**Six-axis robot arm on a covered floor track**

**Who needs it**
- We tend rows of machine tools as a service, in our customers' plants. We build, install, repair and later move the equipment ourselves.
- One arm should serve a whole row, on both sides of its track.

**Handling**
- Payload 210 kg, at a reach of 2,700 mm to the wrist centre.
- Gripper and part have their centre of gravity up to 240 mm ahead of the tool face and 270 mm beside its axis.
- The arm can face any direction.
- Every arm axis reaches at least 100°/s.
- Repeatability at the tool, track included: ±0.5 mm.

**Track**
- 12 m long, with at least 8.5 m of travel in normal running.
- At least 1 m/s.
- Track, carriage and supply lines fit a floor strip 1.8 m by 14.5 m. The arm may reach beyond it.

**Site and duty**
- Two shifts; 20,000 hours before the wrist's bearings are due.
- Chips and coolant drop onto the track from above.
- 5 to 40 °C.
- The load stays up when power fails.
- Uneven concrete floors, which we may drill.

**Transport and installation**
- No piece longer than 3.5 m.
- No single lift above 2 t.

**Must fit**
- Tool face to ISO 9409-1-125-6-M10.
- Our own control cabinet (400 V three-phase drives, 24 V), which stands near the middle of the track and isn't part of this job.
- Plant air at 6 bar, for the gripper.

**Volume and cost**
- 60 a year.
- Target: €120,000 each to make, without the cabinet.

The designer's answer:

**What the outstretched arm asks**

The payload weighs 2,060 N. Its centre lies up to 455 mm ahead of the wrist centre (215 mm to the tool face, then 240) and 270 beside it, so 529 mm away. I set the shoulder axis A2 350 mm off the turning axis A1, the link arm at 1,150 mm, and the wrist centre 1,200 mm along and 115 mm above the elbow, A3. With the link arm 5° above level the wrist is 350 + 1,146 + 1,205 = 2,701 mm out.

A6 must then hold 2,060 × 0.27 = 0.56 kNm, and A4 and A5 2,060 × 0.529 = 1.09. A3 carries 2,060 × 1.734 = 3.6 kNm, and forearm and wrist add about 0.8. At A2, arm and payload come to about 10.3 kNm.

I want one motor size for the track and A1 to A3, because of the price and our stock of spares. It gives 30 Nm, so a 265:1 reducer yields 30 × 265 × 0.8 = 6.4 kNm at A2, too little. A larger motor and reducer would load the column further. A gas-charged oil cylinder on the column's tail helps instead: 17.7 MPa on 2,023 mm² pulls with 36 kN, which is 7 kNm at about 0.195 m. I estimate that at most 5.5 kNm is left for the drive over the whole swing.

The ratings are 5.2, 6.3 and 5.0 kNm for A1 to A3, 1.35 for A4 and A5, and 0.8 for A6. A1 carries no weight but must swing roughly 3,200 kg·m²; its 13 kNm peak gives 4 rad/s². Each reducer is bought for its axis's peak torque, with its own angular-contact bearings as the joint. A5 gets one more bearing, in the cheek across from its reducer.

**Three motors behind the elbow**

Three 10 kg motors at the wrist would add 30 × 9.81 × 1.2 = 0.35 kNm to A3 and thicken the part that enters a machine. I put them behind the elbow, with three nested shafts through the forearm. Belts drive the outer two; the A6 motor drives the inner one directly. The price is that turning A4 or A5 also moves the axes beyond, which the controller must take out.

A steel tube in an aluminium forearm needs room: 905 mm × 10 × 10⁻⁶ × 35 K = 0.3 mm. So its rear bearing floats, and the A6 shaft slides in its motor's splines.

A6's mitre and spur gears run in an oil bath. The most loaded bearing of its cross shafts sees an estimated 670 N. At a third of full speed, 1,890 rpm, a 6301 lasts (10.1/0.67)³ million turns, or 30,000 h. A 6001 with 5.4 kN would last 4,600. Yet the A6 shaft has a 6001 behind its own mitre, in the A5 nose. The payload's 560/(155 × 0.8) = 4.5 Nm load it with 4.5/0.0155 × 62.5/42 = 430 N: 17,500 h. A stronger bearing must go in, and needs a wider nose.

**Iron near the column, aluminium beyond the elbow**

At 60 a year, sand patterns pay and metal dies don't. Base, column and link arm are ductile iron, and so is the slim neck inside the wrist; arm housing, wrist housing and swing frame are A356, since their mass hangs on A2 and A3. Castings get draft, cored rooms and 3 mm of stock on machined faces. At its waist the link arm is roughly an oval tube of 246 by 174 mm with 15 mm walls, and A2's 16 kNm peak stresses it to about 35 MPa.

A fixed stop would keep A1 under a full turn. A cam on the column therefore drags a slide 73 mm either way between two buffers, which allows ±185°. The harness rises through A1's hollow reducer and enters the link arm on A2 and A3 through swivels, so the hose loops keep their length.

**Keeping chips off twelve metres of rail**

Folding bellows would cover the rails, but their packs take travel at both ends and chips cut them. I choose a fixed 3 mm steel cover, 1,080 mm wide, which the carriage straddles. Its deck passes 11 mm above the sheet and over 6 mm above the screw heads; 60 mm cheeks come down outside the cover to shelves on the guide blocks.

I estimate the arm's hardest stop at 49 kNm. Across rails 920 mm apart that is 53 kN a side, or 18 kN on each of three size 45 blocks. Along the track it is 24 kN on each end block, since these stand 1,040 mm apart. A diagonal stop combines them to √(18² + 24²) = 30 kN, and weight adds about 4: 34 kN against 92. One such load midway between sleepers a metre apart puts 8.5 kNm, or 45 MPa, into a 150 × 8 square-tube beam, even without help from the rail seat on top.

With about 5.6 t and feet that reach 0.6 m out, weight holds down only 5,600 × 9.81 × 0.6 = 33 kNm. The bed must be anchored: 48 bonded M24 studs beside 24 levelling feet.

A machined cast bed would be heavy and dear. Mine is welded from sawn tube and plate, stress-relieved, and only then milled. One set-up gives each seat its rail shoulder and rack ledge. Rails butt in the middle of the seats, so they bridge every joint of the bed.

The pinion moves 240 mm a turn. At 2 m/s² the carriage needs about 6.5 kN; the drive gives 229/0.0382 = 6.0 kN continuously and 15 kN at peak. Shims under the drive set the backlash.

**Feeding a moving carriage from mid-track**

A chain fixed near the middle needs only about two thirds of the travel in length: 76 links, or 6.9 m. Its bend then passes the near end by 0.7 m, which the strip allows. Its upper run would be about 6 m long at the far end, too much to hang free. So it comes down, glides on the lower run and then on acetal bars. The trough must stay low, because the carriage's shelf passes 25 mm above its walls.

**On the customer's floor**

Four 3 m bed sections weigh about 0.6 t each; a 6 m section would break the length limit. Arm and carriage together exceed 2 t, so the 1.07 t arm comes separately and lands on two pins and eight M24 bolts.

The order is: level, dowel and anchor the bed; fit rails, rack and blocks; slide in the side frames with the drive; add end stops and covers; lay the deck; fit chain and arm; route the lines, charge the cylinder, fill the wrist with oil and zero the axes with gauge pins. Each main motor comes out with its input gear, and with the brake that holds its axis. So before A2's or A3's is drawn, the arm must hang from a hoist, and for A2 the cylinder must then be discharged too. The wrist motors hold their axes in the same way, so the gripper comes off before one of them is drawn. To reach the track drive, we take off a cover section, release the brake and push the carriage there. For a later move all comes apart in reverse, but the bonded studs are cut off and the new floor needs 48 more.

**Check**

- Reach: 2,701 mm on paper; A2's new stop must still allow it.
- Payload: not shown yet. A3 holds 4.4 of its 5.0 kNm, but A2's 5.5 of 6.3 rests on estimated masses, and gas at 5 °C pulls 5% less, which may add 0.4. Both must be worked out; the whole arm is to be tested.
- Any direction: 370° in all with the old stop; A1's new one must keep a full turn.
- Arm speed: met; the slowest axis, A3, makes 112°/s against 100.
- Repeatability: to be tested.
- Track: 12 m, met. Travel is 10.22 m between buffers and 9.8 m between limit switches, against 8.5: met.
- Track speed: met, 1.2 m/s against 1.
- Floor strip: met, 1.56 m by about 12.75 m with the chain's bend, of 1.8 by 14.5.
- Wrist life: missed on paper. The cross-shaft bearing passes with 30,000 h, but the A6 shaft's 6001 falls short of 20,000; the other bearings are to be tested.
- Chips and coolant: not met yet. The rails are covered from above, to be tested. The sides are open below the cover's skirts, and the trough is open on top. Chips would get under the gliding chain, so trough and chain need a roof that the carriage's chain bracket can reach under; its shape has to be worked out, and it may cost the arm some room beside the track.
- Temperature: the shafts have room to grow; grease and electronics are to be tested.
- Power failure: every motor has a brake that holds without power; holding is to be tested.
- Uneven floor: levelling feet; to be tested on site.
- Transport: met, 3.0 m of 3.5 and 1.07 t of 2; the energy chain is longer, but travels rolled up.
- Tool face, cabinet and air: the face is met, six M10 on 125 mm; a feed box near mid-track takes the lines. Whether our cabinet has the seven amplifiers (four of 25 A, 64 at peak; three of 9 A, 20 at peak) must be checked, and the air's pressure drop worked out.
- Cost: not costed; to be done before release. Sand castings, welded tube, the shared motor, and one rail seat and one cheek for both sides serve it.

One weak spot I don't accept: the arm's buffers catch a jogged or sinking axis, not one at full speed. The stops and buffers of A1 to A3 must be sized anew to halt the loaded arm from full speed; that may cost some swing, but must leave A1 a full turn and A2 its way down to 5° above level, which the reach needs. The cylinder's stroke must allow for A2's overrun, and blocks, bed and anchors must be checked anew if such a stop exceeds 49 kNm.

Weak spots still open: the chain's free span, about 2.8 m, must be confirmed with its maker. Heavy rail seats and cheeks may bring the total to 6.2 t; the track drive's 6.5 kN must then be worked out anew.

The model that follows still has the old stops, the 6001 in the A5 nose and no roof over the trough. I won't release it until all three are put right.

design.py (build123d, millimetres) builds the pieces and their assembly, and ends with product, the parts list, where each made piece names the folder of its shop programs. Its other words: bodies: what moves as one, the first standing still; joins: how the copies of a body hold; joints: a tree, each at 0 in the pose drawn; stops: copies that meet at the end of a range; loops: pins that close a linkage; couples: gears, screws, belts and cables; followers: pushed along until they touch; springs: their two ends; cables: drawn only; order: each copy with the way it comes from, and how far; show: about six seconds of the product at work; stands: false if it is held, hung or bolted down; mounted: what a wall, door or bench holds; pushed: stays until it is moved on; carries: the load of its use; yearly: how many are made in a year; spec: the ratings, loads, sizes and flows of such a product; drives: what moves each axis; tools: tool points with their payload; tolerances: datums, sizes and fits that matter, by piece. Part 1 of 7:

FILE: design.py
"""Six-axis arm, 210 kg at 2700 mm, on a covered 12 m floor track.

The track runs along y. Each link is drawn in its own frame: x along the link, y along A2, A3 and A5, z up.
"""
import math
from functools import cache
from typing import NamedTuple

from build123d import *


PX, NX, PY, NY, PZ, NZ = (1, 0, 0), (-1, 0, 0), (0, 1, 0), (0, -1, 0), (0, 0, 1), (0, 0, -1)
ORIGIN = (0, 0, 0)
CUT, FLIP = Mode.SUBTRACT, Rot(180, 0, 0)


class Bolts(NamedTuple):
    count: int
    size: int
    pcd: float


class Motor(NamedTuple):
    """Flange face on z = 0, shaft toward -z, sockets toward +x."""
    side: int
    length: int
    flange: int
    spigot: int
    shaft: int
    shaft_length: int
    bolts: Bolts


class Reducer(NamedTuple):
    """The case's flange is seated on z = 0; the case reaches from back to nose, the carrier's face lies at out.
    A lid at the back or a shield over the nose carries the input gear."""
    flange_d: int
    flange: int
    spigot: int
    back: int
    nose_d: int
    nose: int
    carrier: int
    out: int
    pilot: int
    bore: int
    case_bolts: Bolts
    carrier_bolts: Bolts
    sunk: int = 0
    lid: int = 0
    shield: int = 0


class Clip(NamedTuple):
    """A circlip: DIN 471 on a shaft, DIN 472 in a bore."""
    seat: int
    groove: float
    t: float
    width: float


# Axes
BASE_Z, BASE_TURN = 548, 45
A2_X, A2_Z, LINK, FOREARM, FLANGE_X = 350, 675, 1150, 1200, 215
RISE = 115  # of the forearm's axis above A3
POSE = {"A1": 114, "A2": -39, "A3": 70, "A4": 125, "A5": 42, "A6": 0}
RANGE = {"A1": (-185, 185), "A2": (-140, -5), "A3": (-120, 168), "A4": (-350, 350), "A5": (-125, 125), "A6": (-350, 350)}
# The controller brakes within RANGE. The buffers stand a little beyond it and catch an axis that is jogged, or sinks, past its limit
OVERRUN = 2
STOPS = {axis: (RANGE[axis][0] - OVERRUN, RANGE[axis][1] + OVERRUN) for axis in ("A1", "A2", "A3", "A5")}
# Each axis is zeroed by a gauge pin, which passes through a reamed hole in each of its two links at this angle
GAUGE_POSE = {"A1": 45, "A2": -38, "A3": 90, "A4": 0, "A5": 0, "A6": 0}
GAUGE_PIN = {"A1": 10, "A2": 10, "A3": 10, "A4": 6, "A5": 6, "A6": 6}
GAUGE_R = {"A1": 252, "A2": 245, "A3": 181, "A4": 84, "A5": 103, "A6": 88}
LEDGE_ANGLE, LEDGE_Z = 118, 400

# Fits and threads; cap screws are 12.9, and every thread is set with thread locker
STOCK, LEAD = 3, 0.8  # on machined faces of castings; lead-in chamfer
PLAY, SEAT_OVER, PRESS_OVER = 0.08, 0.01, 0.03  # on the diameter: a spigot's play, a k5 seat's and a press fit's interference
HUB_PLAY, FLANK_PLAY = 0.03, 0.08  # of a hub that is pushed on by hand, and between its splines
SEAL_SQUEEZE = 0.7  # a side
CAP_OVER = 0.3  # of an end cap's rubber coat, on the diameter, as in DIN 3760
CUFF_STRETCH = 0.03  # of the bellows on the rod
CORD, GROOVE_W, GROOVE_H = 1.5, 2, 1.15  # O-rings are squeezed 23%
CLIPS = {clip.seat: clip for clip in (Clip(12, 11.5, 1, 1.8), Clip(28, 29.4, 1.2, 2.9), Clip(35, 33, 1.5, 3.9), Clip(37, 39, 1.5, 3.6),
                                      Clip(40, 37.5, 1.75, 4.4), Clip(45, 42.5, 1.75, 4.7), Clip(55, 58, 2, 5), Clip(80, 83.5, 2.5, 7))}
SNAP_RING = Clip(33, 34.3, 1.2, 2)  # SB 33 has no lugs, so that the A5 tube passes
SET_SCREW = {6: 6}  # length, by size
RELIEF = 0.2  # on the diameter of a long shaft, between its seats
PILOT = 5  # height of a carrier's or motor's spigot
PITCH = {3: 0.5, 4: 0.7, 5: 0.8, 6: 1, 8: 1.25, 10: 1.5, 12: 1.75, 14: 2, 16: 2, 18: 2.5, 20: 2.5, 24: 3}
CLEAR = {3: 3.4, 4: 4.5, 5: 5.5, 6: 6.6, 8: 9, 10: 11, 12: 13.5, 16: 17.5, 20: 22, 24: 26}
HEAD = {3: 5.5, 4: 7, 5: 8.5, 6: 10, 8: 13, 10: 16, 12: 18, 16: 24, 20: 30, 24: 36}
SOCKET = {3: 2.5, 4: 3, 5: 4, 6: 5, 8: 6, 10: 8, 12: 10, 16: 14, 20: 17}

# Bought drives
MAIN_MOTOR = Motor(180, 270, 16, 130, 32, 58, Bolts(4, 12, 215))
WRIST_MOTOR = Motor(126, 215, 12, 110, 24, 56, Bolts(4, 8, 145))
A1_GEAR = Reducer(472, 22, 400, -128, 396, 38, 340, 45, 200, 88, Bolts(20, 12, 440), Bolts(12, 20, 280), lid=45)
A2_GEAR = Reducer(376, 30, 310, -70, 314, 80, 280, 90, 140, 36, Bolts(16, 16, 346), Bolts(12, 20, 216), lid=9)
A3_GEAR = Reducer(308, 22, 254, -50, 258, 57, 226, 65, 110, 36, Bolts(16, 12, 284), Bolts(12, 16, 172), lid=9)
A4_GEAR = Reducer(184, 16, 150, -44, 150, 16, 124, -50, 68, 44, Bolts(12, 8, 168), Bolts(12, 10, 92))
A4_CASE = A4_GEAR._replace(back=-40, nose=20, out=26)  # its flange lies at the output end, and is screwed on from the front
A5_GEAR = A4_GEAR._replace(shield=15)
A6_GEAR = Reducer(196, 18, 150, -26, 150, 22, 124, 25, 50, 13, Bolts(12, 8, 176), Bolts(8, 8, 98), 9)

# Base
BASE_R, BASE_FOOT, BASE_WAIST, BASE_TOP, BASE_DECK = 500, 32, 410, 255, 26
BASE_BOLT_R, BASE_BOLT_GAP, BASE_THROAT = 438, 146, 120
BASE_PIN, BASE_PIN_COLLAR, BASE_PIN_R = (20, 22, 20), 24, 450  # diameter, shank and head; one pin is round and one flat-sided
BOX_PAD_X, BOX_PAD_Z, TUNNEL_ROOF, TUNNEL_TOP = -405, 140, 198, 224
# The column's cam drags a greased slide against either of two buffers, so that A1 has more than a full turn. The cam lands flat on the
# slide's tongue, 300 mm from A1: 17 kN at rated torque and 43 at peak, which is 9 and 22 MPa on a buffer
DRAG_X, DRAG, DRAG_TONGUE, DRAG_TRAVEL, DRAG_PLAY = -354, (60, 100, 57), 41, 73, 0.4
STOP_Z, STOP_W, STOP_H, STOP_END, STOP_CAP_T, STOP_BUFFER = TUNNEL_TOP + 3, 90, 70, 25, 6, (50, 30, 10)
STOP_FLOOR = STOP_H - DRAG[2] - DRAG_PLAY
A1_CAM_X, A1_CAM_W, A1_CAM_T = 318, 36, 20  # reach, width and thickness of the cam's nose

# Column
SKIRT_R, SKIRT_Z, SKIRT_FLANGE = 239, BASE_TOP + A1_GEAR.out, 22
NOTCH_ANGLES, NOTCH_R, NOTCH_H = (117, 135, 153), 14, 38  # on each side, toward the tail
# The waist leads from the skirt into the body. Its outlines, evenly spaced about A1 from the front: z of the shoulder, (radius, z) of knee and end
WAIST_R, WAIST_Z = SKIRT_R - 1, 372
WAIST = [
    (409, (230, 421), (305, 451)), (406, (230, 418), (305, 448)), (405, (230, 418), (305, 451)), (402, (240, 415), (292, 490)),
    (428, (227, 434), (253, 522)), (444, (217, 434), (231, 525)), (443, (226, 433), (230, 525)), (432, (249, 433), (247, 525)),
    (396, (254, 409), (287, 495)), (433, (230, 445), (305, 476)), (436, (230, 448), (305, 480)), (435, (230, 447), (305, 479)),
    (436, (232, 458), (240, 490)), (412, (207, 462), (165, 480)), (430, (209, 462), (145, 478)), (450, (208, 462), (140, 476)),
    (450, (211, 462), (145, 478)), (450, (216, 462), (155, 480)), (446, (220, 458), (168, 482)), (432, (224, 446), (190, 478))]
RELIEF_Y, RELIEF_Z = -211, 406  # a flat on the far side lets the counterbalance swing down
A1_MOTOR_X, A1_MOTOR_Z = -155, 487
A2_SEAT_Y, A2_MOTOR_Y, COWL_Y = -60, 65, 250
PIVOT_X, PIVOT_Z, PIVOT_Y = -490, 622, -204
STRAP_Y, STRAP_Z, STRAP_T, STRAP_XS = 253, 577, 5, (12, 122)
TAIL_PAD_Z, TAIL_PAD_XS = 703, (-492, -288)
CAM_ANGLE, CAM_HALF, A2_STOP_R, A2_STOP_Y = -126, 24, 217, -124  # the cam on the link arm's shoulder, and its buffers
JOINT_BUFFER, WRIST_BUFFER, END_BUFFER = (40, 30, 10), (25, 12, 6), (125, 190, 12)  # diameter, height, stud
# Side outlines at each y: (x, z, radius) of tail, belly, chin, nose, saddle and tail top
COLUMN_NEAR = [
    (0, (-490, 612, 64), (-110, 505, 100), (110, 480, 100), (350, 675, 202), (-10, 850, -158), (-505, 646, 50)),
    (45, (-486, 612, 61), (-109, 505, 97), (110, 480, 97), (350, 675, 199), (-10, 850, -161), (-501, 646, 47)),
    (88, (-385, 571, 55), (-104, 504, 93), (111, 481, 93), (350, 675, 197), (-10, 850, -163), (-410, 650, 40)),
    (150, (-235, 518, 55), (-85, 503, 84), (116, 487, 84), (350, 675, 194), (-10, 850, -166), (-262, 656, 30)),
    (205, (-85, 510, 55), (0, 505, 72), (136, 510, 74), (350, 675, 191), (-8, 848, -171), (-95, 654, 24)),
    (236, (50, 558, 52), (125, 546, 58), (205, 546, 62), (350, 675, 188), (-5, 733, -100), (-14, 604, 22)),
    (COWL_Y, (160, 570, 54), (220, 560, 56), (275, 560, 63), (350, 675, 180), (43, 662, -60), (62, 572, 18))]
COLUMN_FAR = [
    (-40, (-490, 612, 58), (-110, 505, 94), (87, 480, 92), (85, 640, 44), (-505, 646, 44)),
    (-135, (-490, 612, 54), (-110, 505, 90), (87, 480, 88), (85, 640, 40), (-505, 646, 40)),
    (-150, (-490, 612, 48), (-110, 505, 84), (87, 480, 82), (85, 640, 34), (-505, 646, 34)),
    (-156, (-490, 612, 36), (-110, 505, 72), (87, 480, 70), (85, 640, 22), (-505, 646, 22))]
COWL_MOUTH, TAIL_POCKET = [(355, 673, 148), (208, 578, 40)], [(-494, PIVOT_Z, 49), (-408, PIVOT_Z, 49)]
BELLY_PAD, BELLY_RIBS = (-285, 535, 40), [(-335, 497, 15), (-285, 478, 17)]  # on the far side, under the tail

# Link arm
LINK_PARTING, LINK_BACK = -285, -388
LINK_A2_Y, LINK_A2_WEB = A2_SEAT_Y - A2_GEAR.out, 40
A3_SEAT_Y = -197
LINK_A3_Y, LINK_A3_WEB = A3_SEAT_Y - A3_GEAR.out, 30
SHOULDER_R, ELBOW_R, SHOULDER_MOUTH, ELBOW_MOUTH, HUB_COVER_T = 192, 172, 148, 126, 3
LUG_X, LUG_Z, BALANCER_Y, FORK_GAP = 25, 205, -235, 64
LUG_RIB, CROWN_RIB = (60, 250, 17), (LINK + ELBOW_R, 0, 24)  # x, z, radius: across the lug and the elbow's rim
HUB_EYE, MOTOR_EYE, MOTOR_MOUTH = 84, 56, 66  # cored holes in the webs and under the motors
# Sections: x, half width, y of the ridge, y of the back
LINK_ROWS = [(20, 184, -166, -380), (150, 174, -167, -380), (320, 152, -172, -376), (550, 132, -183, -370),
             (750, 123, -196, -370), (900, 127, -205, -376), (1020, 143, -210, -380), (1130, 161, -212, -381)]
FACET_Y, RIDGE_R, FACET_R = -252, 4, 8  # two flat facets fall from the ridge to the flanks

# Arm housing
A3_MOTOR_Y, ARM_REAR, ARM_END, PLATE = 100, -135, 670, 15
MOTOR_Y, MOTOR_RISE = 127, 43  # the outer wrist motors, from the forearm's axis
HUB_R, COLLAR_R, COLLAR_BORE, COLLAR_Y = 160, 147, 262, 160  # the hub runs on as a collar round the A3 motor
# A horn on the far flank carries both A3 buffers, which meet the link arm's flanks so far from A3 and from its middle
A3_STOP_X, A3_STOP_Z, A3_STOP_Y, HORN_DRAFT = 280, 125.8, -280, 1.5
HORN_TIP, HORN_FOOT, HORN_YS = [(294, 0, 14), (352, -21, 26), (352, 21, 26)], (332, 0, 62), (-45, -190, -304)
HORN_CORE = (342, 44)  # from A3, and diameter
ARM_PAD_Z, ARM_PAD_XS = 244, (40, 200, 440, 600)
# Sections: x, half width, bottom, top, fullness
ARM_ROWS = [(-110, 84, 14, 226, 3), (0, 88, -50, 228, 3), (130, 98, -58, 230, 2.8), (280, 110, -26, 231, 2.5), (450, 114, -2, 230, 2.1),
            (580, 114, 1, 229, 2), (ARM_END + STOCK, 114, 1, 229, 2)]
# The belt case and its wings: x, half width, underside, top
BELT_CASE = (ARM_REAR - STOCK, 194, 93, 238)
WING_ROWS = [(-77, 192, 95, 236), (-20, 177, 138, 237), (90, 140, 166, 238), (200, 104, 172, 237), (290, 56, 176, 234)]

# Wrist
A4_SEAT_X, A4_CASE_X, WRIST_R, WRIST_TIP_R, NECK_R = 815, 839, 114, 99, 76
NECK_X = A4_SEAT_X - A4_GEAR.out - FOREARM
NECK_FLANGE, HEAD_R, HEAD_Y, NECK_BEARING_X = 24, 58, 56, -53
# Sections: x, half width, bottom, top, fullness
NECK_ROWS = [(-326, 55, -55, 55, 2), (-250, 48, -50, 50, 2.4), (-150, 44, -46, 46, 2.8), (-10, 46, -46, 46, 3)]
CHEEK_Y, THICK_CHEEK_Y, THIN_CHEEK_Y, CHEEK_R = 61, 124, -112, 113
A5_SEAT_Y = HEAD_Y - A5_GEAR.out
A6_SEAT_X, CROSS_X, A5_STOP_X = 172, 104, -155
COVER_OUTLINE = [(0, 0, 82), (128, -26, 28), (128, 26, 28)]
COVER_SCREWS = [(x, s * z) for x, z in ((-58, 38), (2, 69), (72, 53), (138, 34)) for s in (-1, 1)]
COVER_DOWELS = [(37, s * 61) for s in (-1, 1)]

# Bearings and seals: bore, outside, width. Two tight rings take 15 microns of a ball bearing's clearance, so such a one is C3 or C4
INPUT_SEAL, ROD_SEAL, PISTON_SEAL = (35, 52, 7), (32, 42, 7), (50, 60, 7)
NOSE_SEAL, SHAFT_SEAL, TRUNNION_SEAL = (40, 52, 7), (12, 22, 7), (80, 95, 8)
B6001, B6301, B61901, B61701, B61705 = (12, 28, 8), (12, 37, 12), (12, 24, 6), (12, 18, 4), (25, 32, 4)
B61907, B61909, B61816 = (35, 55, 10), (45, 68, 12), (80, 100, 10)
NK2516, NA4907, NNF5010 = (25, 33, 16), (35, 55, 21), (50, 80, 40)
# The input seals lie sunk in the lids of the A1 to A3 reducers, with their lips in the grease
INPUT_HUB, INPUT_TEETH_D, INPUT_SEAL_SUNK, INPUT_BOSS = 50, 33, 11, (64, 21)
DOWEL = 10
NOSE_BORE, SLEEVE_D = 68, 44  # the ways in for the mitre gears
WRIST_BOLTS, CAP_BOLTS, TRUNNION_BOLTS, SLEEVE_BOLTS = Bolts(12, 10, 130), Bolts(6, 8, 206), Bolts(6, 8, 62), Bolts(2, 5, 55)
WRIST_BORE, WRIST_PILOT, WRIST_EYE, WRIST_WEB, NOSE_CAP_X, TRAIN_FLOOR_Y = 186, 104, 88, 22, 38, -82
BELT_FLOOR_X, A4_WHEEL_X, A5_WHEEL_X = -88, -110, -131
COLUMN_WALL, LINK_WALL, ARM_WALL, WRIST_WALL = 15, 15, 13, 12
PLATE_SCREWS = [(s * y, z) for y, z in ((20, 218), (58, 30), (183, 126), (183, 190)) for s in (-1, 1)]
PLATE_DOWELS = [(s * 66, 58) for s in (-1, 1)]

# Wrist drive. Mitres and spur gears run in one oil bath, behind three lip seals
BELT_PITCH, BELT_W, BELT_LAND, BELT_BACK = 5, 15, 0.57, 1.17  # HTD 5M; land and back lie inside and outside the pitch line
BELTS = {"A4": (1, 80, 120, A4_WHEEL_X), "A5": (-1, 72, 115, A5_WHEEL_X)}  # the motor's side, teeth of wheel and belt, place
PULLEY_TEETH, PULLEY_W, PULLEY_HUB, PULLEY_HUB_D, PULLEY_LEAD = 48, 19, 20, 42, 2
ROLLER_R, ROLLER_Y, ROLLER_SLOT = 21, 52, (71, 88)  # the tension rollers are set in slots above the forearm's axis
TRAIN_GEAR = (2, 26, 14)  # module, teeth, width
LARGE_MITRE, SMALL_MITRE = (2, 30, 24, 50, 48, 35), (1.5, 24, 13, 30, 22, 12)  # module, teeth, front and back from the apex, hub, bore
RATIO = {"A1": 255, "A2": 265, "A3": 250, "A4": 131, "A5": 161, "A6": 155, "track": 10}
# By shaft: width, depth in shaft and hub; thin tubes take a small key. Spur gears are shrunk on: the fit alone holds five times their peak torque
KEYS = {12: (4, 2.5, 1.8), 24: (8, 4, 3.3), 32: (10, 5, 3.3), 35: (4, 2.5, 1.8), 40: (12, 5, 3.3), 45: (5, 3, 2.3)}
KEY_LENGTH, BACKLASH = {4: 12, 5: 16}, 0.05  # by width; in modules
# Four straight-sided splines, which bear 30 and 40 MPa at peak torque: shaft, and width, depth and length of a flute
A5_SPLINE, A6_SPLINE, MITRE_SPLINE, A5_SPLINE_TURN = (25, 6, 1.8, PULLEY_W), (12, 4, 1.8, 24), (12, 4, 1.8, 22), 45
# Every mitre that has shims is pushed on by hand. A small one sits on splines between two packs, and its backlash is set by moving leaves
# from one to the other. The large one on the A5 nose is keyed, and clamped against its shim by a ring nut
MITRE_SHIM, MITRE_END, MITRE_NUT = 2, SMALL_MITRE[3] - MITRE_SPLINE[3], (33, 0.75, 44, 3)  # the nut's thread, pitch, outside and height
TRAIN_Y, IDLER_SHOULDER, SPACER_D = -94, 3, 17
A4_TUBE = (45, B61705[1] + HUB_PLAY, A4_WHEEL_X, A4_SEAT_X - 20)  # diameter, honed bore, from, to
A5_TUBE = (25, B61701[1] + HUB_PLAY, A5_WHEEL_X, FOREARM - 97)
A6_SHAFT = (12, 0, ARM_REAR - PLATE - 20, FOREARM - MITRE_END)
A4_FLOAT = 5  # the A4 tube's rear bearing slides in a bore that is so much deeper, since the forearm grows 0.3 mm more than the tube
NEEDLE_X = A4_TUBE[2] + 10  # a needle bearing in the A4 tube's tail takes the A5 belt's pull
# Two thin bearings on each inner shaft slide into the tube round it. Together the shafts whirl at 7400 rpm; the fastest runs at 5660
STEADY_XS, STEADY_SHOULDER, A5_STEADY_XS, A5_SHOULDER = (260, 690), 12.5, (300, 760), 25.4
COVER_T, TOOL_FLANGE_D, TOOL_PILOT, TOOL_BOLTS = 15, 160, 80, Bolts(6, 10, 125)

# Counterbalance, along its own axis from the rear pivot
# Gas at 100 bar, oil filled to 110 bar at the shortest length. With A2 at -5 degrees the oil reaches 177 bar and the rod
# pulls with 36 kN: 7 of the 10.3 kNm that arm and payload weigh. At most 5.5 kNm are left to the drive
REAR_EYE_D, REAR_EYE_W, REAR_EYE_X = 144, 56, 66
BARREL_D, BARREL_BORE, BARREL_THREAD, BARREL_PITCH, BARREL_FROM, BARREL_TO = 80, 60, 65, 2, 81, 435
BARREL_NUT = (85, 12, 7, 3)  # DIN 981 KM13: outside, height, width and depth of a slot. It locks the barrel where the manifold stands square to the rear eye
BARREL_RELIEF = (61, 14)  # under the weld; the bore is honed after welding, and the stones run out here
MANIFOLD_X, MANIFOLD_T, MANIFOLD_W, MANIFOLD_H = 430, 50, 100, 280
ROD_D, ROD_LENGTH, ROD_THREAD, PISTON_T, ROD_EYE_R, ROD_EYE_X, ROD_EYE_W = 32, 404, 24, 42, 37, 72, 40
ROD_LAND, ROD_O_RING = (26, 12), (22, 2.5)  # the piston is sealed to the rod on a plain land: diameter, length; bore, cord
SEAL_RAMP = (1.25, 4.5)  # rise and length of the 15 degree ramps that the seals' lips go over
ROD_NECK, ROD_FLATS, BOTTOM_BOSS, BOTTOM_FLATS, CUFF = 28, 24, (56, 12), 46, 12  # spanners hold the rod behind the bellows' cuff, the bottom by its boss
BELLOWS_T, BELLOWS_VENT, VENT_ANGLE = 3, 6, 15  # the bellows breathes through two holes in the underside of its first fold
CLAMP_W, CLAMP_T, CLAMP_EAR, CLAMP_BITE = 7, 0.6, (8, 3), 0.3  # an ear clamp squeezes each cuff: its band, and its ear's width and height
LUG_BORE, LUG_WASHER, LUG_FLANGE = 40, (NA4907[0], 62, 2), (48, 3)
ACCUMULATOR_Z, ACCUMULATOR_D, GLAND_T, GLAND_BOLTS = 112, 132, 10, Bolts(4, 6, 76)

# Track bed
SECTION, SECTIONS, TRACK_Y = 3000, 4, -1950
BEAM, BEAM_WALL, BEAM_X, BEAM_Z, FLANGE_T = 150, 8, 420, 55, 19.5
SLEEPER_T, SLEEPER_W, FOOT_X, SLEEPER_YS = 25, 200, 555, (500, 1500, 2500)
CROSS_TUBE, POST, BEARER, BEARER_T = 100, 50, 40, 16
SLEEPER_WINDOW, SPLICE_WINDOW = (-320, 320, -60, 60), (-215, 215, 80, 145)
POST_PLATE, POST_PAD_T, POST_FOOT_T, POST_SCREWS = (150, 70), 15, 12, [(-55, 0), (55, 0)]  # the cover's frame is screwed on last
# Once a section is welded, its seats get a shoulder for each rail and a ledge for the rack in one set-up
SEAT_X, SEAT_W, SEAT_T, SEAT_LENGTH, RAIL_SHOULDER, RACK_LEDGE, GRIND = 400, 180, 35, SECTION // 2, 5, 10, 0.5
SEAT_TOP, RACK_Z = BEAM_Z + BEAM + SEAT_T, BEAM_Z + BEAM + RACK_LEDGE
RAIL_X, RAIL_W, RAIL_Z, RAIL_PITCH, GUIDE_H = 460, 45, SEAT_TOP - RAIL_SHOULDER, 105, 60  # ISO 12090-1 profile rail, size 45
RACK_X, RACK, RACK_PITCH, TRACK_PINION, HELIX = 350, 39, 125, (4, 18, 39), 19.528
RACK_PIN, RACK_PIN_PITCH, FRAME_DOWEL = (8, 50), 500, (16, 40)
COVER_HALF, COVER_Z, COVER_SKIRT, SHEET = 540, 460, 80, 3
BEARER_YS, COVER_SCREW_XS = [75 + 570 * k for k in range(6)], (-285, 0, 285)
SPLICE_BOLTS = [(x, z) for x in (-312, 312) for z in (85, 150)]
SPLICE_DOWELS = [(x, 118) for x in (-260, 260)]
END_PLATE_T, END_PLATE_TOP, END_BUFFER_X, END_BUFFER_Z = 25, 490, 370, 322  # two buffers take the carriage's 2200 J at full speed
LIMIT_X, LIMIT_Y, LIMIT_GAP, LIMIT_CAM, LIMIT_CAM_Y = 378, 100, 4, (30, 350, 15), 825  # a switch trips 210 mm before the buffers
TROUGH_X, TROUGH_W, TROUGH_H, TROUGH_SHIFT, TROUGH_ARM_YS = -727, 232, 140, -550, (200, 1200, 2200)
TROUGH_SCREW = 80  # from the middle: two screws hold the trough on each arm, flush under the chain
GLIDE_BAR, GLIDE_BARS, GLIDE_PITCH = (40, 1494, 20), 4, 500  # past the fixed end the upper run glides on them, level with the lower run's top

# Carriage
DECK_HALF, DECK_LENGTH, DECK_Y, DECK_Z, DECK_T = 620, 1360, -60, 510, 39  # deck, adapter and pads are ground on both faces
SHELF_X, SHELF_Z, SHELF_T, CHEEK_T, BLOCK_YS = 305, RAIL_Z + GUIDE_H, 39.5, 60, (-520, 0, 520)
ADAPTER_R, ADAPTER_T, PAD_R, PAD_BOLT_R, PAD_HOLE_R = 615, 19, 600, 528, 540
DRIVE_X, DRIVE_FOOT, SHIM_T, STRIKER = 295, (100, 80), 2, (126, 20, 116)  # peeling the shims sets the pinion's backlash
DRIVE_PLATE_T, GEARBOX, GEARBOX_BOLTS, GEARBOX_SPIGOT, GEARBOX_SHAFT = 20, 170, Bolts(4, 12, 190), 110, 40
PINION_R = TRACK_PINION[0] * TRACK_PINION[1] / 2 / math.cos(math.radians(HELIX))
RACK_FEED = math.radians(PINION_R)  # mm a degree
PINION_Z = RACK_Z + RACK - TRACK_PINION[0] + PINION_R
RACK_TOOTH = 2 * math.pi * PINION_R / TRACK_PINION[1]
# For service the brake is released and the carriage pushed over an uncovered section; a spanner reaches the drive's bolts from the deck's end
DRIVE_Y, FELT_Y = 38 * RACK_TOOTH, 30 * RACK_TOOTH

# Energy chain
CHAIN_PITCH, CHAIN_W, CHAIN_H, CHAIN_END_Y = 91, 200, 84, -500
CHAIN_UPPER, CHAIN_BEND, CHAIN_LOWER = 16, 7, 54  # links in the upper run, hinges in the bend, links in the lower run
# A gliding chain. Its first links are stiff-backed, and tip about the moving end as one ramp; all others have a reverse bend.
# So the upper run comes down on the lower run, glides on that and then on the glide bars, and rises only into the bend
CHAIN_STIFF, CHAIN_CAMBER, CHAIN_GIVE = CHAIN_UPPER - 1, 0.4, -0.5  # stiff-backed links, and their hinges' angle at rest and at full load
CHAIN_BACK, CHAIN_MOST = -3.6, 31  # the other hinges' stops; the reverse bend's radius is 1450
CHAIN_LID_RAMP, CHAIN_BRACKET_T = (5, 2), 20  # the inner lids are the gliding faces, with a ramp at both edges
CHAIN_Z, CHAIN_DROP = DECK_Z + CHAIN_BRACKET_T + CHAIN_H / 2, CHAIN_PITCH / math.tan(math.pi / 2 / CHAIN_BEND)
TROUGH_Z = CHAIN_Z - CHAIN_DROP - CHAIN_H / 2

# Boxes and dress
BOX_FRONT, BOX_YS, BOX_ZS, BOX_T = -620, (-232, 120), (40, 352), 2.5
ENTRY, DATA_SOCKET, MOTOR_SOCKET = (-106, 196), (25, 285), (52, 188)  # y, z on the box's front
DATA_THREAD, MOTOR_THREAD = 32, 63
HATCH, HATCH_RIM, HATCH_GASKET, HATCH_GAP = (-583, -447, -194, 82), 24, 2, 1.7  # the plugs inside are reached through the top
BOARD, BOARD_AT, BOARD_HOLE_D, STANDOFF = (200, 90, 1.6), (-56, 285), 3.2, 9.5
BOX_SEAM, BOX_GASKET, BOX_WAY = 2.8, 4, (100, 132)  # the foam is squeezed 30%; diameter and height of the way into the base
RESOLVER_PLUGS, BUS_PLUG = [(-78 + 26 * k, 27) for k in range(7)], (70, -28)
BOARD_HOLES = [(x, y) for x in (-94, 0, 94) for y in (-39, 39)]
BRACKET_T, SPACER_H, HOSE_RAIL_T, HOSE_D, CLAMP_H = 4, 48, 8, 52, 44
HARNESS_D, HARNESS_CLAMP_H, WINDOW_D, GROMMET_T, BRANCH_D = 82, 66, 70, 28, 32
# The harness's hoses enter the link arm on A2 and on A3, each through a swivel in the hub's cover. So neither loop changes its length
# or its shape as the joint turns; the lines inside are made for torsion, and twist by less than 100 degrees a metre
SWIVEL_THREAD, SWIVEL_H = 63, 40
MAIN_CABLE, WRIST_CABLE, TRUNK_CABLE, RESOLVER_CABLE, AIR_LINE, BUS_CABLE = 17, 12, 22, 7, 10, 8  # diameters
DATA_CABLE, EARTH_WIRE, SWITCH_CABLE, PUMP_CABLE, OIL_LINE, TOOL_LINE = 12, 7, 5, 6, 6, 9
# Diameter and places of the lines across the chain, and across the entry frame on a cheek
LANES = {"trunk": (TRUNK_CABLE, 48, 24, 72), "data": (DATA_CABLE, 5), "track": (MAIN_CABLE, -11), "earth": (EARTH_WIRE, -24),
         "switch": (SWITCH_CABLE, -31, -37), "bus": (BUS_CABLE, -45), "air": (AIR_LINE, -68, -56), "pump": (PUMP_CABLE, -78)}
ENTRIES = {"track": (MAIN_CABLE, 21), "resolver": (RESOLVER_CABLE, 5), "switch": (SWITCH_CABLE, -6, -15), "oil": (OIL_LINE, -25)}
STRAIN_RELIEF, ENTRY_FRAME, P_CLIP_T, P_CLIP_TAB = (CHAIN_W, 24, 66), (120, 46, 10), 1.5, 9
STRAP = [(150, STRAP_Y + STRAP_T / 2), (-85, STRAP_Y + STRAP_T / 2), (-345, 135), (-420, 135)]
LUBE_X, LUBE_Y, LUBE_Z, LUBE_T = 490, -560, 745, 6


# ---------------------------------------------------------------- Sketches and features

def on(origin, up, turn=0):
    """The place whose z points along up, turned about it."""
    return Location(Plane(origin, x_dir=PY if abs(up[0]) > 1e-9 and abs(up[1]) < 1e-9 else PX, z_dir=up)) * Rot(0, 0, turn)


def spot(place, x=0, y=0, z=0):
    return tuple(round(v, 9) for v in (place * Pos(x, y, z)).position)


def way(place, direction=PZ):
    return tuple(round(v, 12) for v in (Location(ORIGIN, place.orientation) * Pos(*direction)).position)


def polar(r, angle):
    return r * math.cos(math.radians(angle)), r * math.sin(math.radians(angle))


def ring(place, bolts, z=0, start=0.5):
    return [spot(place, *polar(bolts.pcd / 2, (k + start) * 360 / bolts.count), z) for k in range(bolts.count)]


def lay(axis, level, u, v):
    return {"x": (level, u, v), "y": (u, level, v), "z": (u, v, level)}[axis]


def belt(axis, level, *circles):
    """The outline of a belt laid anticlockwise round circles (u, v, radius); a negative radius is a hollow."""
    if len(circles) == 1:
        return Wire.make_circle(circles[0][2], Plane(lay(axis, level, *circles[0][:2]), z_dir=lay(axis, 1, 0, 0)))
    pairs = list(zip(circles, circles[1:] + circles[:1]))
    normals = [math.atan2(b[1] - a[1], b[0] - a[0]) - math.acos((a[2] - b[2]) / math.dist(a[:2], b[:2])) for a, b in pairs]
    at = lambda c, n: lay(axis, level, c[0] + c[2] * math.cos(n), c[1] + c[2] * math.sin(n))
    edges = []
    for k, (a, b) in enumerate(pairs):
        sweep_angle = (normals[k] - normals[k - 1]) % math.copysign(2 * math.pi, a[2])
        edges += [Edge.make_three_point_arc(*(at(a, normals[k - 1] + f * sweep_angle) for f in (0, 0.5, 1))),
                  Edge.make_line(at(a, normals[k]), at(b, normals[k]))]
    return Wire(edges)


def inset(circles, by):
    return [(u, v, r - by) for u, v, r in circles]


def corners(u0, u1, v0, v1, r):
    return [(u0 + r, v0 + r, r), (u1 - r, v0 + r, r), (u1 - r, v1 - r, r), (u0 + r, v1 - r, r)]


def oval(x, half, z0, z1, n):
    """A section across x; n is 2 for an ellipse and more for a fuller one. Both halves lean in from y = 0, for draft."""
    mid, high, edges = (z0 + z1) / 2, (z1 - z0) / 2, []
    for side in (1, -1):
        points = []
        for k in range(13):
            c, s = polar(1, 15 * k)
            r = (abs(c) ** n + abs(s) ** n) ** (-1 / n)
            points.append(Vector(x, side * half * r * s, mid + side * high * r * c * (1 - 0.03 * r * s)))
        step = (points[1] - points[0]).length
        leans = [Vector(0, side * w, -0.04 * side) * step for w in (1, -1)]
        edges.append(Edge.make_spline(points, leans, parameters=list(range(13)), scale=False))
    return Wire(edges)


def even(rows, count):
    """Rows at even steps, on curves that pass through the given ones and never overshoot them."""
    steps = [math.hypot(b[0] - a[0], max(abs(v - u) for u, v in zip(a[1:], b[1:]))) for a, b in zip(rows, rows[1:])]
    rates = [[(v - u) / h for u, v in zip(a, b)] for a, b, h in zip(rows, rows[1:], steps)]
    slopes = [rates[0], *([2 * p * q / (p + q) if p * q > 0 else 0 for p, q in zip(a, b)] for a, b in zip(rates, rates[1:])), rates[-1]]
    for i in range(count):
        s, k = i * sum(steps) / (count - 1), 0
        while k < len(steps) - 1 and s > steps[k]:
            s, k = s - steps[k], k + 1
        t, h = s / steps[k], steps[k]
        yield [(1 + 2 * t) * (1 - t) ** 2 * a + t * (1 - t) ** 2 * h * p + t * t * (3 - 2 * t) * b + t * t * (t - 1) * h * q
               for a, b, p, q in zip(rows[k], rows[k + 1], slopes[k], slopes[k + 1])]


def flowing(rows, section, count=12):
    """A smooth solid through the sections of the rows, with both ends trimmed square by half a millimetre."""
    solid = Solid.make_loft([section(*row) for row in even(rows, count)])
    for end in solid.faces().filter_by(GeomType.PLANE):
        solid = solid.split(Plane(end).offset(-0.5), Keep.BOTTOM)
    return solid


def flowing_belts(axis, rows, count=12):
    flat = [(level, *(v for circle in circles for v in circle)) for level, *circles in rows]
    return flowing(flat, lambda level, *v: belt(axis, level, *zip(v[::3], v[1::3], v[2::3])), count)


def slab(axis, start, end, circles, mode=Mode.ADD, draft=0):
    """A belt outline drawn out along an axis; with draft it narrows toward the end."""
    first = Face(belt(axis, start, *circles))
    if draft:
        loft([first, Face(belt(axis, end, *inset(circles, abs(end - start) * math.tan(math.radians(draft)))))], ruled=True, mode=mode)
    else:
        extrude(first, abs(end - start), dir=lay(axis, end - start, 0, 0), mode=mode)


def rounded(points):
    """A flat face inside (u, v) or (u, v, radius) corners."""
    face = Face(Wire.make_polygon([(*p[:2], 0) for p in points]))
    for u, v, r in (p for p in points if len(p) == 3):
        face = face.fillet_2d(r, [face.vertices().sort_by_distance((u, v, 0))[0]])
    return face


def turned(profile, place=Location(), mode=Mode.ADD):
    """Revolves (radius, height) corners about the place's z."""
    revolve(place * Rot(90, 0, 0) * rounded(profile), Axis.Z.located(place), mode=mode)


def disc(d, z0, z1, place=Location(), mode=Mode.ADD, bore=0, draft=0):
    turned([(bore / 2, z0), (d / 2, z0), (d / 2 - abs(z1 - z0) * math.tan(math.radians(draft)), z1), (bore / 2, z1)], place, mode)


def block(x0, x1, y0, y1, z0, z1, mode=Mode.ADD, place=Location()):
    add(place * Solid.make_box(x1 - x0, y1 - y0, z1 - z0, Plane((x0, y0, z0))), mode=mode)


class Holes(NamedTuple):
    """Holes that enter at points, against up. With tap, d is the thread and tap its depth; depth is that of the full drill."""
    up: tuple
    points: list
    d: float
    depth: float
    tap: float = 0
    ream: bool = False
    sink: float = 0
    fine: float = 0

    @property
    def pitch(self):
        return self.fine or PITCH[self.d]

    @property
    def drill(self):
        return round(self.d - self.pitch + 0.01, 1) if self.tap else self.d - 0.3 * self.ream

    def cutters(self):
        r, core = self.d / 2, self.drill / 2
        mouth = [(self.sink / 2, 0), (r, r - self.sink / 2)] if self.sink else [(r, 0)]
        wide = self.tap or (self.depth - 0.1 if self.ream else 0)
        step = [(r, -wide), (core, -wide)] if wide else []
        section = rounded([(0, 0), *mouth, *step, (core, -self.depth), (0, -self.depth - 0.6 * core)])
        tool = Solid.revolve(Rot(90, 0, 0) * section, 360, Axis.Z)
        return [on(p, self.up) * tool for p in self.points]


def tapped(up, points, size, depth):
    return Holes(up, points, size, depth + math.ceil(2 * PITCH[size]), depth)


def tapped_through(up, points, size, wall):
    return tapped(up, points, size, wall + math.ceil(2 * PITCH[size]))


def clearance(up, points, size, wall, sink=0):
    return Holes(up, points, CLEAR[size], wall + 1, sink=sink)


def plug_port(place, wall):
    """Takes a DIN 906 M10 x 1 plug."""
    return Holes(way(place), [spot(place)], 10, wall, 12, fine=1)


def gauge_hole(axis, place, depth):
    return Holes(way(place), [spot(place)], GAUGE_PIN[axis], depth, ream=True)


class Seat(NamedTuple):
    """A milled round face or bore: its floor lies at each point, and it is clear for rise along up. A fit has a lead-in at its mouth."""
    up: tuple
    points: list
    d: float
    rise: float
    fit: bool = False

    def cutters(self):
        r, lead = self.d / 2, LEAD * self.fit
        mouth = [(r, self.rise - lead), (r + lead, self.rise)] if lead else [(r, self.rise)]
        tool = Solid.revolve(Rot(90, 0, 0) * rounded([(0, 0), (r, 0), *mouth, (0, self.rise)]), 360, Axis.Z)
        return [on(p, self.up) * tool for p in self.points]


def faced(place, d, z=0, rise=STOCK + 2):
    return Seat(way(place), [spot(place, 0, 0, z)], d, rise)


def bored(place, d, depth, z=0):
    return Seat(way(place), [spot(place, 0, 0, z - depth)], d, depth, True)


class Pocket(NamedTuple):
    """A milled flat or pocket with a belt outline, from its floor to its mouth along an axis."""
    axis: str
    floor: float
    mouth: float
    circles: list

    @property
    def up(self):
        return lay(self.axis, 1 if self.mouth > self.floor else -1, 0, 0)

    def cutters(self):
        return [Solid.extrude(Face(belt(self.axis, self.floor, *self.circles)), lay(self.axis, self.mouth - self.floor, 0, 0))]


class Groove(NamedTuple):
    """An O-ring's groove along a belt outline, in a face that looks to one side along an axis."""
    axis: str
    face: float
    side: int
    circles: list

    @property
    def up(self):
        return lay(self.axis, self.side, 0, 0)

    @property
    def floor(self):
        return self.face - self.side * GROOVE_H

    def cutters(self):
        outer, inner = (belt(self.axis, self.floor, *inset(self.circles, s * GROOVE_W / 2)) for s in (-1, 1))
        return [Solid.extrude(Face(outer, [inner]), Vector(self.up) * (GROOVE_H + 1))]


class ClipGroove(NamedTuple):
    """A circlip's groove about z, from its lower wall."""
    clip: Clip
    z: float

    @property
    def width(self):
        return round(self.clip.t + 0.1, 2)

    def cutters(self):
        r0, r1 = self.clip.groove / 2, self.clip.seat - self.clip.groove / 2
        return [Solid.revolve(Rot(90, 0, 0) * rounded([(r0, self.z), (r1, self.z), (r1, self.z + self.width), (r0, self.z + self.width)]),
                              360, Axis.Z)]


def machine(cuts):
    if cuts:
        add([cutter for cut in cuts for cutter in cut.cutters()], mode=CUT, clean=False)


def reducer_seat(place, gear, face_d, depth, thread):
    """The face, bore and tapped holes that take a reducer's case."""
    return [faced(place, face_d), bored(place, gear.spigot, depth), tapped(way(place), ring(place, gear.case_bolts), gear.case_bolts.size, thread)]


def carrier_seat(place, gear, web, face_d):
    """The face, pilot bore, dowel hole, screw holes and spot face of a link that is screwed to a reducer's carrier."""
    face, bolts = place * Pos(0, 0, gear.out) * FLIP, gear.carrier_bolts
    return [faced(face, face_d), bored(face, gear.pilot, PILOT + 1), faced(place, bolts.pcd + HEAD[bolts.size] + 4, gear.out + web),
            clearance(way(face), ring(face, bolts), bolts.size, web), Holes(way(face), [spot(face, bolts.pcd / 2)], DOWEL, web + 3, ream=True)]


def hub_eye(place, gear, web, d=HUB_EYE):
    """The cored hole in a web that is screwed to a reducer's carrier."""
    r = gear.pilot / 2 - STOCK
    turned([(0, -10), (r, -10), (r, 12), (d / 2, 12), (d / 2, web - 6), (r, web - 6), (r, web + 10), (0, web + 10)], place * Pos(0, 0, gear.out))


def motor_eye(place, depth):
    """The cored hole under a main motor."""
    r = MOTOR_MOUTH / 2
    turned([(0, 20), (r, 20), (r, -23), (MOTOR_EYE / 2, -23), (MOTOR_EYE / 2, -depth), (0, -depth)], place)


def motor_seat(place):
    """The spigot bore and tapped holes of a main motor."""
    return [bored(place, MAIN_MOTOR.spigot, PILOT + 1), tapped(way(place), ring(place, MAIN_MOTOR.bolts), MAIN_MOTOR.bolts.size, 22)]


# ---------------------------------------------------------------- Seats of the drives, each in the frame of the link that holds the case

A1_SEAT = on((0, 0, SKIRT_Z), NZ)
A2_SEAT = on((A2_X, A2_SEAT_Y, A2_Z), NY)
A3_SEAT = on((0, A3_SEAT_Y, 0), NY)
A4_SEAT = on((A4_SEAT_X, 0, RISE), NX)
A4_CASE_SEAT = on((A4_CASE_X, 0, RISE), PX)
A5_SEAT = on((0, A5_SEAT_Y, 0), PY)
A6_SEAT = on((A6_SEAT_X, 0, 0), PX)
# The same seats, in the frame of the link that holds the carrier
A2_HUB, A3_HUB, A4_HUB = on((0, A2_SEAT_Y, 0), NY), Pos(LINK, 0, 0) * A3_SEAT, Pos(-FOREARM, 0, -RISE) * A4_SEAT
A1_MOTOR = Pos(A1_MOTOR_X, 0, A1_MOTOR_Z)
A2_MOTOR = on((A2_X, A2_MOTOR_Y, A2_Z), PY, -90)
A3_MOTOR = on((0, A3_MOTOR_Y, 0), PY, 90)
A4_MOTOR = on((ARM_REAR - PLATE, MOTOR_Y, RISE + MOTOR_RISE), NX, 90)
A5_MOTOR = on((ARM_REAR - PLATE, -MOTOR_Y, RISE + MOTOR_RISE), NX, 90)
A6_MOTOR = on((ARM_REAR - PLATE, 0, RISE), NX, 90)
ALONG_X, ALONG_Y, SHAFT_LINE = on(ORIGIN, PX), on(ORIGIN, PY), on((0, 0, RISE), PX)


# ---------------------------------------------------------------- Base

BASE_BOLTS = [spot(Rot(0, 0, 45 + 90 * k), BASE_BOLT_R, s * BASE_BOLT_GAP / 2, BASE_FOOT - 2) for k in range(4) for s in (-1, 1)]
BASE_PINS = [(*polar(BASE_PIN_R, a), 0) for a in range(45, 360, 90)]
BOX_SCREWS = [(BOX_PAD_X, y, BOX_PAD_Z + z) for y in (-105, 105) for z in (-60, 60)]
BASE_EARTH = (BOX_PAD_X, 105, BOX_PAD_Z)
HARNESS_CLAMP = on((-262, 0, TUNNEL_ROOF), NZ)
STOP_SEAT, STOP_PAD = Pos(DRAG_X, 0, STOP_Z), corners(DRAG_X - STOP_W / 2 - 2, DRAG_X + STOP_W / 2 + 2, -100, 100, 8)
STOP_SCREW_YS, STOP_DOWEL_YS = (-84, -22, 22, 84), (-53, 53)
BASE_CUTS = [
    Pocket("z", STOP_Z, STOP_Z + STOCK + 1, inset(STOP_PAD, -4)), tapped(PZ, [spot(STOP_SEAT, y=y) for y in STOP_SCREW_YS], 12, 27),
    Holes(PZ, [spot(STOP_SEAT, y=y) for y in STOP_DOWEL_YS], FRAME_DOWEL[0], STOP_Z - TUNNEL_ROOF + 3, ream=True), tapped(NX, [BASE_EARTH], 6, 12),
    faced(on(ORIGIN, NZ), 2 * BASE_R + 10), *carrier_seat(A1_SEAT, A1_GEAR, BASE_DECK, 420), Seat(PZ, BASE_BOLTS, 50, 6),
    clearance(PZ, [(x, y, BASE_FOOT) for x, y, _ in BASE_BOLTS], 24, BASE_FOOT),
    Holes(NZ, BASE_PINS, BASE_PIN[0], BASE_FOOT + 3, ream=True, sink=BASE_PIN[0] + 2), tapped(NX, BOX_SCREWS, 8, 18),
    clearance(PZ, [spot(HARNESS_CLAMP, z=TUNNEL_ROOF - TUNNEL_TOP)], 10, TUNNEL_TOP - TUNNEL_ROOF),
    gauge_hole("A1", Pos(*polar(GAUGE_R["A1"], LEDGE_ANGLE + GAUGE_POSE["A1"]), TUNNEL_TOP), 16)]


@cache
def base_skin():
    with BuildPart() as skin:
        disc(2 * BASE_R, -STOCK, BASE_FOOT, draft=3)
        with PolarLocations(BASE_WAIST + 600, 4):
            Cone(597, 603, 120, mode=CUT)
        turned([(0, 20), (392, 20), (275, 85, 160), (208, 165, 120), (202, BASE_TOP + STOCK), (0, BASE_TOP + STOCK)])
        slab("x", BOX_PAD_X, -150, [(-112, 32, 20), (112, 32, 20), (100, TUNNEL_TOP - 26, 26), (-100, TUNNEL_TOP - 26, 26)])  # cable tunnel
        slab("z", TUNNEL_TOP - 5, STOP_Z + STOCK, STOP_PAD, draft=2)
    return skin.part

@cache
def base_room():
    """The bell is open below"""
    with BuildPart() as room:
        deck = BASE_TOP - BASE_DECK - STOCK
        turned([(0, -20), (366, -20), (362, 18, 10), (264, 73, 170), (191, 159, 110), (186, deck, 10), (0, deck)])
        hub_eye(A1_SEAT, A1_GEAR, BASE_DECK, BASE_THROAT)
    return room.part


@cache
def base_openings():
    with BuildPart() as openings:
        slab("x", BOX_PAD_X - 20, -140, corners(-92, 92, BOX_PAD_Z - 85, TUNNEL_ROOF, 25))
        slab("x", -332, -140, corners(-92, 92, 0, BOX_PAD_Z, 12))
        for angle in (-45, 45):  # windows in the front
            add(Rot(0, 0, angle) * Solid.extrude(Face(belt("x", 150, *corners(-60, 60, 95, 170, 18))), (170, 0, 0)))
    return openings.part


@cache
def base_casting():
    with BuildPart() as casting:
        add(base_skin())
        add([base_room(), base_openings()], mode=CUT)
    return casting.part


def make_base():
    with BuildPart() as base:
        add(base_casting())
        machine(BASE_CUTS)
    return base.part


STOP_CAM_Z = SKIRT_Z - A1_GEAR.flange - A1_CAM_T
STOP_CAM_SCREWS = [p for p in ring(A1_SEAT, A1_GEAR.case_bolts, A1_GEAR.flange) if p[0] > 190]
STOP_CAM_DOWELS = [(*polar(A1_GEAR.case_bolts.pcd / 2, s * 360 / A1_GEAR.case_bolts.count), STOP_CAM_Z + A1_CAM_T) for s in (-1, 1)]
STOP_CAM_CUTS = [clearance(PZ, STOP_CAM_SCREWS, 12, A1_CAM_T), Holes(PZ, STOP_CAM_DOWELS, FRAME_DOWEL[0], A1_CAM_T + 3, ream=True)]
# Housing, cap and slide are drawn about the stop's seat; the slide runs along y, and its tongue reaches over a sill toward A1
STOP_SILL, STOP_ROOM = STOP_CAM_Z - STOP_Z - 3, DRAG_TRAVEL + DRAG[1] / 2 + STOP_BUFFER[1]
STOP_LENGTH, STOP_WINDOW = 2 * (STOP_ROOM + STOP_END), DRAG_TRAVEL + 35
STOP_BUFFERS = [on((0, s * STOP_ROOM, (STOP_FLOOR + STOP_H) / 2), (0, -s, 0)) for s in (-1, 1)]
STOP_CAP_SCREWS = [(x, s * (STOP_ROOM + STOP_END / 2), STOP_H) for x in (-30, 30) for s in (-1, 1)]
STOP_SCREWS = clearance(PZ, [(0, y, STOP_FLOOR) for y in STOP_SCREW_YS], 12, STOP_FLOOR, sink=28)
STOP_HOUSING_CUTS = [
    Pocket("z", STOP_FLOOR, STOP_H, corners(-(DRAG[0] + DRAG_PLAY) / 2, (DRAG[0] + DRAG_PLAY) / 2, -STOP_ROOM, STOP_ROOM, 11)),
    *(Pocket("z", STOP_FLOOR, STOP_H, corners(-37, 37, *sorted((s * STOP_ROOM, s * (STOP_ROOM - 24))), 11)) for s in (-1, 1)),  # the buffers bulge here
    Pocket("z", STOP_SILL, STOP_H, corners(DRAG[0] / 2 - 12, STOP_W / 2 + 12, -STOP_WINDOW, STOP_WINDOW, 11)),
    STOP_SCREWS, Holes(PZ, [(0, y, STOP_FLOOR) for y in STOP_DOWEL_YS], FRAME_DOWEL[0], STOP_FLOOR + 3, ream=True), tapped(PZ, STOP_CAP_SCREWS, 8, 14),
    *(tapped_through(way(place, NZ), [spot(place, z=-STOP_END)], STOP_BUFFER[2], STOP_END) for place in STOP_BUFFERS)]
# The tongue's flanks lean as the cam's do at the ends of A1's swing
DRAG_LEAN, DRAG_FILLET = math.radians(STOPS["A1"][1] - 180), 9


def tongue_side(side):
    """The pocket that leaves one flank of the tongue."""
    flank = lambda x: DRAG_TRAVEL - DRAG_PLAY + (DRAG_X + x) * math.tan(DRAG_LEAN) + (DRAG_FILLET - A1_CAM_W / 2) / math.cos(DRAG_LEAN)
    root, tip, end = DRAG[0] / 2 + DRAG_FILLET, DRAG[0] / 2 + DRAG_TONGUE + 2, DRAG[1] / 2 + 2
    outline = [(root, flank(root)), (tip, flank(tip)), (tip, end), (root, end)]
    return Pocket("z", STOP_SILL, STOP_FLOOR + DRAG[2], [(x, side * y, DRAG_FILLET) for x, y in outline[::side]])


DRAG_CUTS = [tongue_side(1), tongue_side(-1),
             Pocket("z", STOP_SILL + 2, STOP_FLOOR, corners(DRAG[0] / 2, DRAG[0] / 2 + DRAG_TONGUE + 12, -DRAG[1] / 2 - 12, DRAG[1] / 2 + 12, 11))]


def stop_cam_blank():
    half = [(225, 48), (270, A1_CAM_W / 2, 30), (A1_CAM_X, A1_CAM_W / 2, 6)]
    with BuildPart() as blank:
        disc(2 * SKIRT_R, STOP_CAM_Z, STOP_CAM_Z + A1_CAM_T, bore=A1_GEAR.nose_d + 4)
        extrude(Pos(0, 0, STOP_CAM_Z) * rounded([(0, 0), polar(400, -32), polar(400, 32)]), A1_CAM_T, mode=Mode.INTERSECT)
        extrude(Pos(0, 0, STOP_CAM_Z) * rounded([(x, -y, *r) for x, y, *r in half] + half[::-1]), A1_CAM_T, dir=PZ)
    return blank.part


def make_stop_cam():
    return machined(stop_cam_blank(), STOP_CAM_CUTS)


def drag_blank():
    width, length, height = DRAG
    with BuildPart() as blank:
        block(-width / 2, width / 2 + DRAG_TONGUE, -length / 2, length / 2, STOP_FLOOR, STOP_FLOOR + height)
    return blank.part


def make_drag_stop():
    return machined(drag_blank(), DRAG_CUTS)


def stop_housing_blank():
    with BuildPart() as blank:
        Box(STOP_W, STOP_LENGTH, STOP_H, align=(Align.CENTER, Align.CENTER, Align.MIN))
    return blank.part


def make_stop_housing():
    return machined(stop_housing_blank(), STOP_HOUSING_CUTS)


def make_stop_cap():
    with BuildPart() as cap:
        with BuildSketch():
            RectangleRounded(STOP_W, STOP_LENGTH, 4)
            with Locations(*(p[:2] for p in STOP_CAP_SCREWS)):
                Circle(CLEAR[8] / 2, mode=CUT)
        extrude(amount=STOP_CAP_T)
    return cap.part


# ---------------------------------------------------------------- Rotating column

def buffer_places(axis, angles, radius, y):
    """The feet of the two buffers that a cam meets at the ends of its swing."""
    reach = CAM_HALF + JOINT_BUFFER[1]
    return [axis * Rot(0, -angle, 0) * Pos(radius, y, side * reach) * Rot(90 + 90 * side, 0, 0) for angle, side in zip(sorted(angles), (-1, 1))]


A2_AXIS = Pos(A2_X, 0, A2_Z)
A2_BUFFERS = buffer_places(A2_AXIS, [CAM_ANGLE - a for a in STOPS["A2"]], A2_STOP_R, A2_STOP_Y)
PIVOT = on((PIVOT_X, PIVOT_Y, PIVOT_Z), NY)
PIVOT_SHANK, TAIL_FLOOR_Y = 40, -118
PIVOT_WALL = TAIL_FLOOR_Y - PIVOT_Y
STRAP_BOSSES = [(x, STRAP_Y, STRAP_Z) for x in STRAP_XS]
FORK_BOSSES = [(x, 237, 478) for x in STRAP_XS]  # for the transport frame
TAIL_PADS = [(x, 0, TAIL_PAD_Z) for x in TAIL_PAD_XS]
COWL_SPOT = Pos(A2_X - 8, 165, A2_Z + 189)  # a spare seat for a hose holder
SLING_HOLE = Holes(NY, [(TAIL_POCKET[1][0], COLUMN_FAR[-1][0], PIVOT_Z)], 40, 40)
HARNESS_WINDOW = A2_AXIS * on((15, 140, -212), NZ)  # under the cowl
SADDLE_WINDOW, TAIL_WINDOW = Pos(64, 145, 707) * Rot(0, -35, 0), Pos(-462, -70, 526) * Rot(0, -140, 0)  # the ends of the tail box's hose
SKIRT_CLAMP = Rot(0, 0, -36) * on((SKIRT_R + 2, 0, 379), PX, 170)  # keeps the shoulder's hose clear of the box and the drag stop
COLUMN_CUTS = [
    faced(A1_SEAT, 2 * SKIRT_R + 10), bored(A1_SEAT, A1_GEAR.spigot, 16), tapped_through(NZ, ring(A1_SEAT, A1_GEAR.case_bolts), 12, SKIRT_FLANGE),
    Pocket("z", A1_MOTOR_Z, A1_MOTOR_Z + 6, corners(A1_MOTOR_X - 92, A1_MOTOR_X + 92, -92, 92, 11)), *motor_seat(A1_MOTOR),
    *reducer_seat(A2_SEAT, A2_GEAR, A2_GEAR.flange_d + 4, 16, 26),
    Pocket("y", A2_MOTOR_Y, A2_MOTOR_Y + 6, corners(A2_X - 92, A2_X + 92, A2_Z - 92, A2_Z + 92, 11)), *motor_seat(A2_MOTOR),
    faced(COWL_SPOT, 64, rise=7), tapped_through(PZ, [spot(COWL_SPOT)], 8, COLUMN_WALL),
    SLING_HOLE, faced(PIVOT, 100), Holes(NY, [spot(PIVOT)], PIVOT_SHANK, PIVOT_WALL + 3, ream=True),
    Seat(PY, STRAP_BOSSES, 50, 6), tapped(PY, STRAP_BOSSES, 12, 18), tapped(PY, FORK_BOSSES, 16, 20), tapped(PZ, TAIL_PADS, 8, 14),
    *(tapped(way(place), [spot(place)], JOINT_BUFFER[2], 18) for place in A2_BUFFERS), tapped(way(SKIRT_CLAMP), [spot(SKIRT_CLAMP)], 10, 22),
    gauge_hole("A1", Pos(*polar(GAUGE_R["A1"], LEDGE_ANGLE), LEDGE_Z), 19),
    gauge_hole("A2", A2_AXIS * Rot(0, GAUGE_POSE["A2"], 0) * on((GAUGE_R["A2"], A2_STOP_Y - 20, 0), NY), 115)]


def column_waist():
    """A loft through rings round A1, which rises from the skirt along each outline and ends inside the body."""
    def point(k, t):
        shoulder, knee, end = WAIST[k]
        poles = (WAIST_R, WAIST_Z), (WAIST_R, shoulder), knee, end
        r, z = (sum(math.comb(3, n) * t ** n * (1 - t) ** (3 - n) * v for n, v in enumerate(sizes)) for sizes in zip(*poles))
        return Vector(*polar(r, 360 * k / len(WAIST)), z)

    rings = [Wire([Edge.make_spline([point(k, step / 5) for k in range(len(WAIST))], periodic=True, parameters=list(range(len(WAIST) + 1)))])
             for step in range(6)]
    top = Shell.make_loft([rings[-1], Vertex(0, 0, STRAP_Z)], ruled=True)
    return Solid(Shell([Face(rings[0]), *Shell.make_loft(rings).faces(), *top.faces()]))


def column_skirt():
    with BuildPart() as skirt:
        add(column_waist())
        slab("x", -SKIRT_R, SKIRT_R, [(RELIEF_Y - 8, RELIEF_Z + 8, 8), (RELIEF_Y - 8, 520, 8), (-260, 520, 8), (-260, RELIEF_Z - 12, 8)], CUT)
        turned([(0, SKIRT_Z - STOCK), (SKIRT_R, SKIRT_Z - STOCK), (SKIRT_R, WAIST_Z + 1), (SKIRT_R - 3, WAIST_Z + 9), (0, WAIST_Z + 9)])
        notch = Face(belt("z", SKIRT_Z + SKIRT_FLANGE, (SKIRT_R - 15, 0, NOTCH_R), (SKIRT_R + 5, 0, NOTCH_R + 2)))
        extrude([Rot(0, 0, s * angle) * notch for angle in NOTCH_ANGLES for s in (-1, 1)], NOTCH_H, dir=PZ, mode=CUT)
        disc(44, -20, 0, SKIRT_CLAMP)
        extrude(Rot(0, 0, LEDGE_ANGLE) * Face(belt("z", LEDGE_Z, *corners(200, 266, -58, 58, 12))), 16, dir=NZ)  # gauge ledge
    return skirt.part


def column_bosses():
    with BuildPart() as bosses:
        disc(A2_GEAR.flange_d + 2, -10, STOCK, A2_SEAT, draft=3)
        disc(96, -70, STOCK, PIVOT, draft=3)
        slab("y", COLUMN_FAR[1][0], COLUMN_FAR[-1][0] - 4, [BELLY_PAD], draft=3)
        for rib in BELLY_RIBS:
            slab("y", 0.5, COLUMN_FAR[1][0], [rib], draft=1.5)
        for x, y, z in [*FORK_BOSSES, *((x, y + STOCK, z) for x, y, z in STRAP_BOSSES)]:
            disc(46, -45, 0, on((x, y, z), PY), draft=5)
        for x, y, z in TAIL_PADS:
            disc(32, 670, z, Pos(x, y, 0))
        for window in (SADDLE_WINDOW, TAIL_WINDOW):
            disc(WINDOW_D + 20, -34, 0, window)
        for place, side in zip(A2_BUFFERS, (1, -1)):
            lug = rounded([(-24, -20 * side, 6), (32, -20 * side, 16), (32, 70 * side, 40), (-43, 135 * side), (-43, 74 * side), (-24, 70 * side)])
            extrude(place * lug, 50, dir=way(place, NZ))
    return bosses.part


@cache
def column_skin():
    with BuildPart() as skin:
        add(flowing_belts("y", COLUMN_NEAR, 18))
        slab("y", 8, A2_SEAT_Y + 4, inset(COLUMN_NEAR[0][1:], 1.5), draft=2)
        add([flowing_belts("y", COLUMN_FAR, 14), column_skirt(), column_bosses()])
    return skin.part
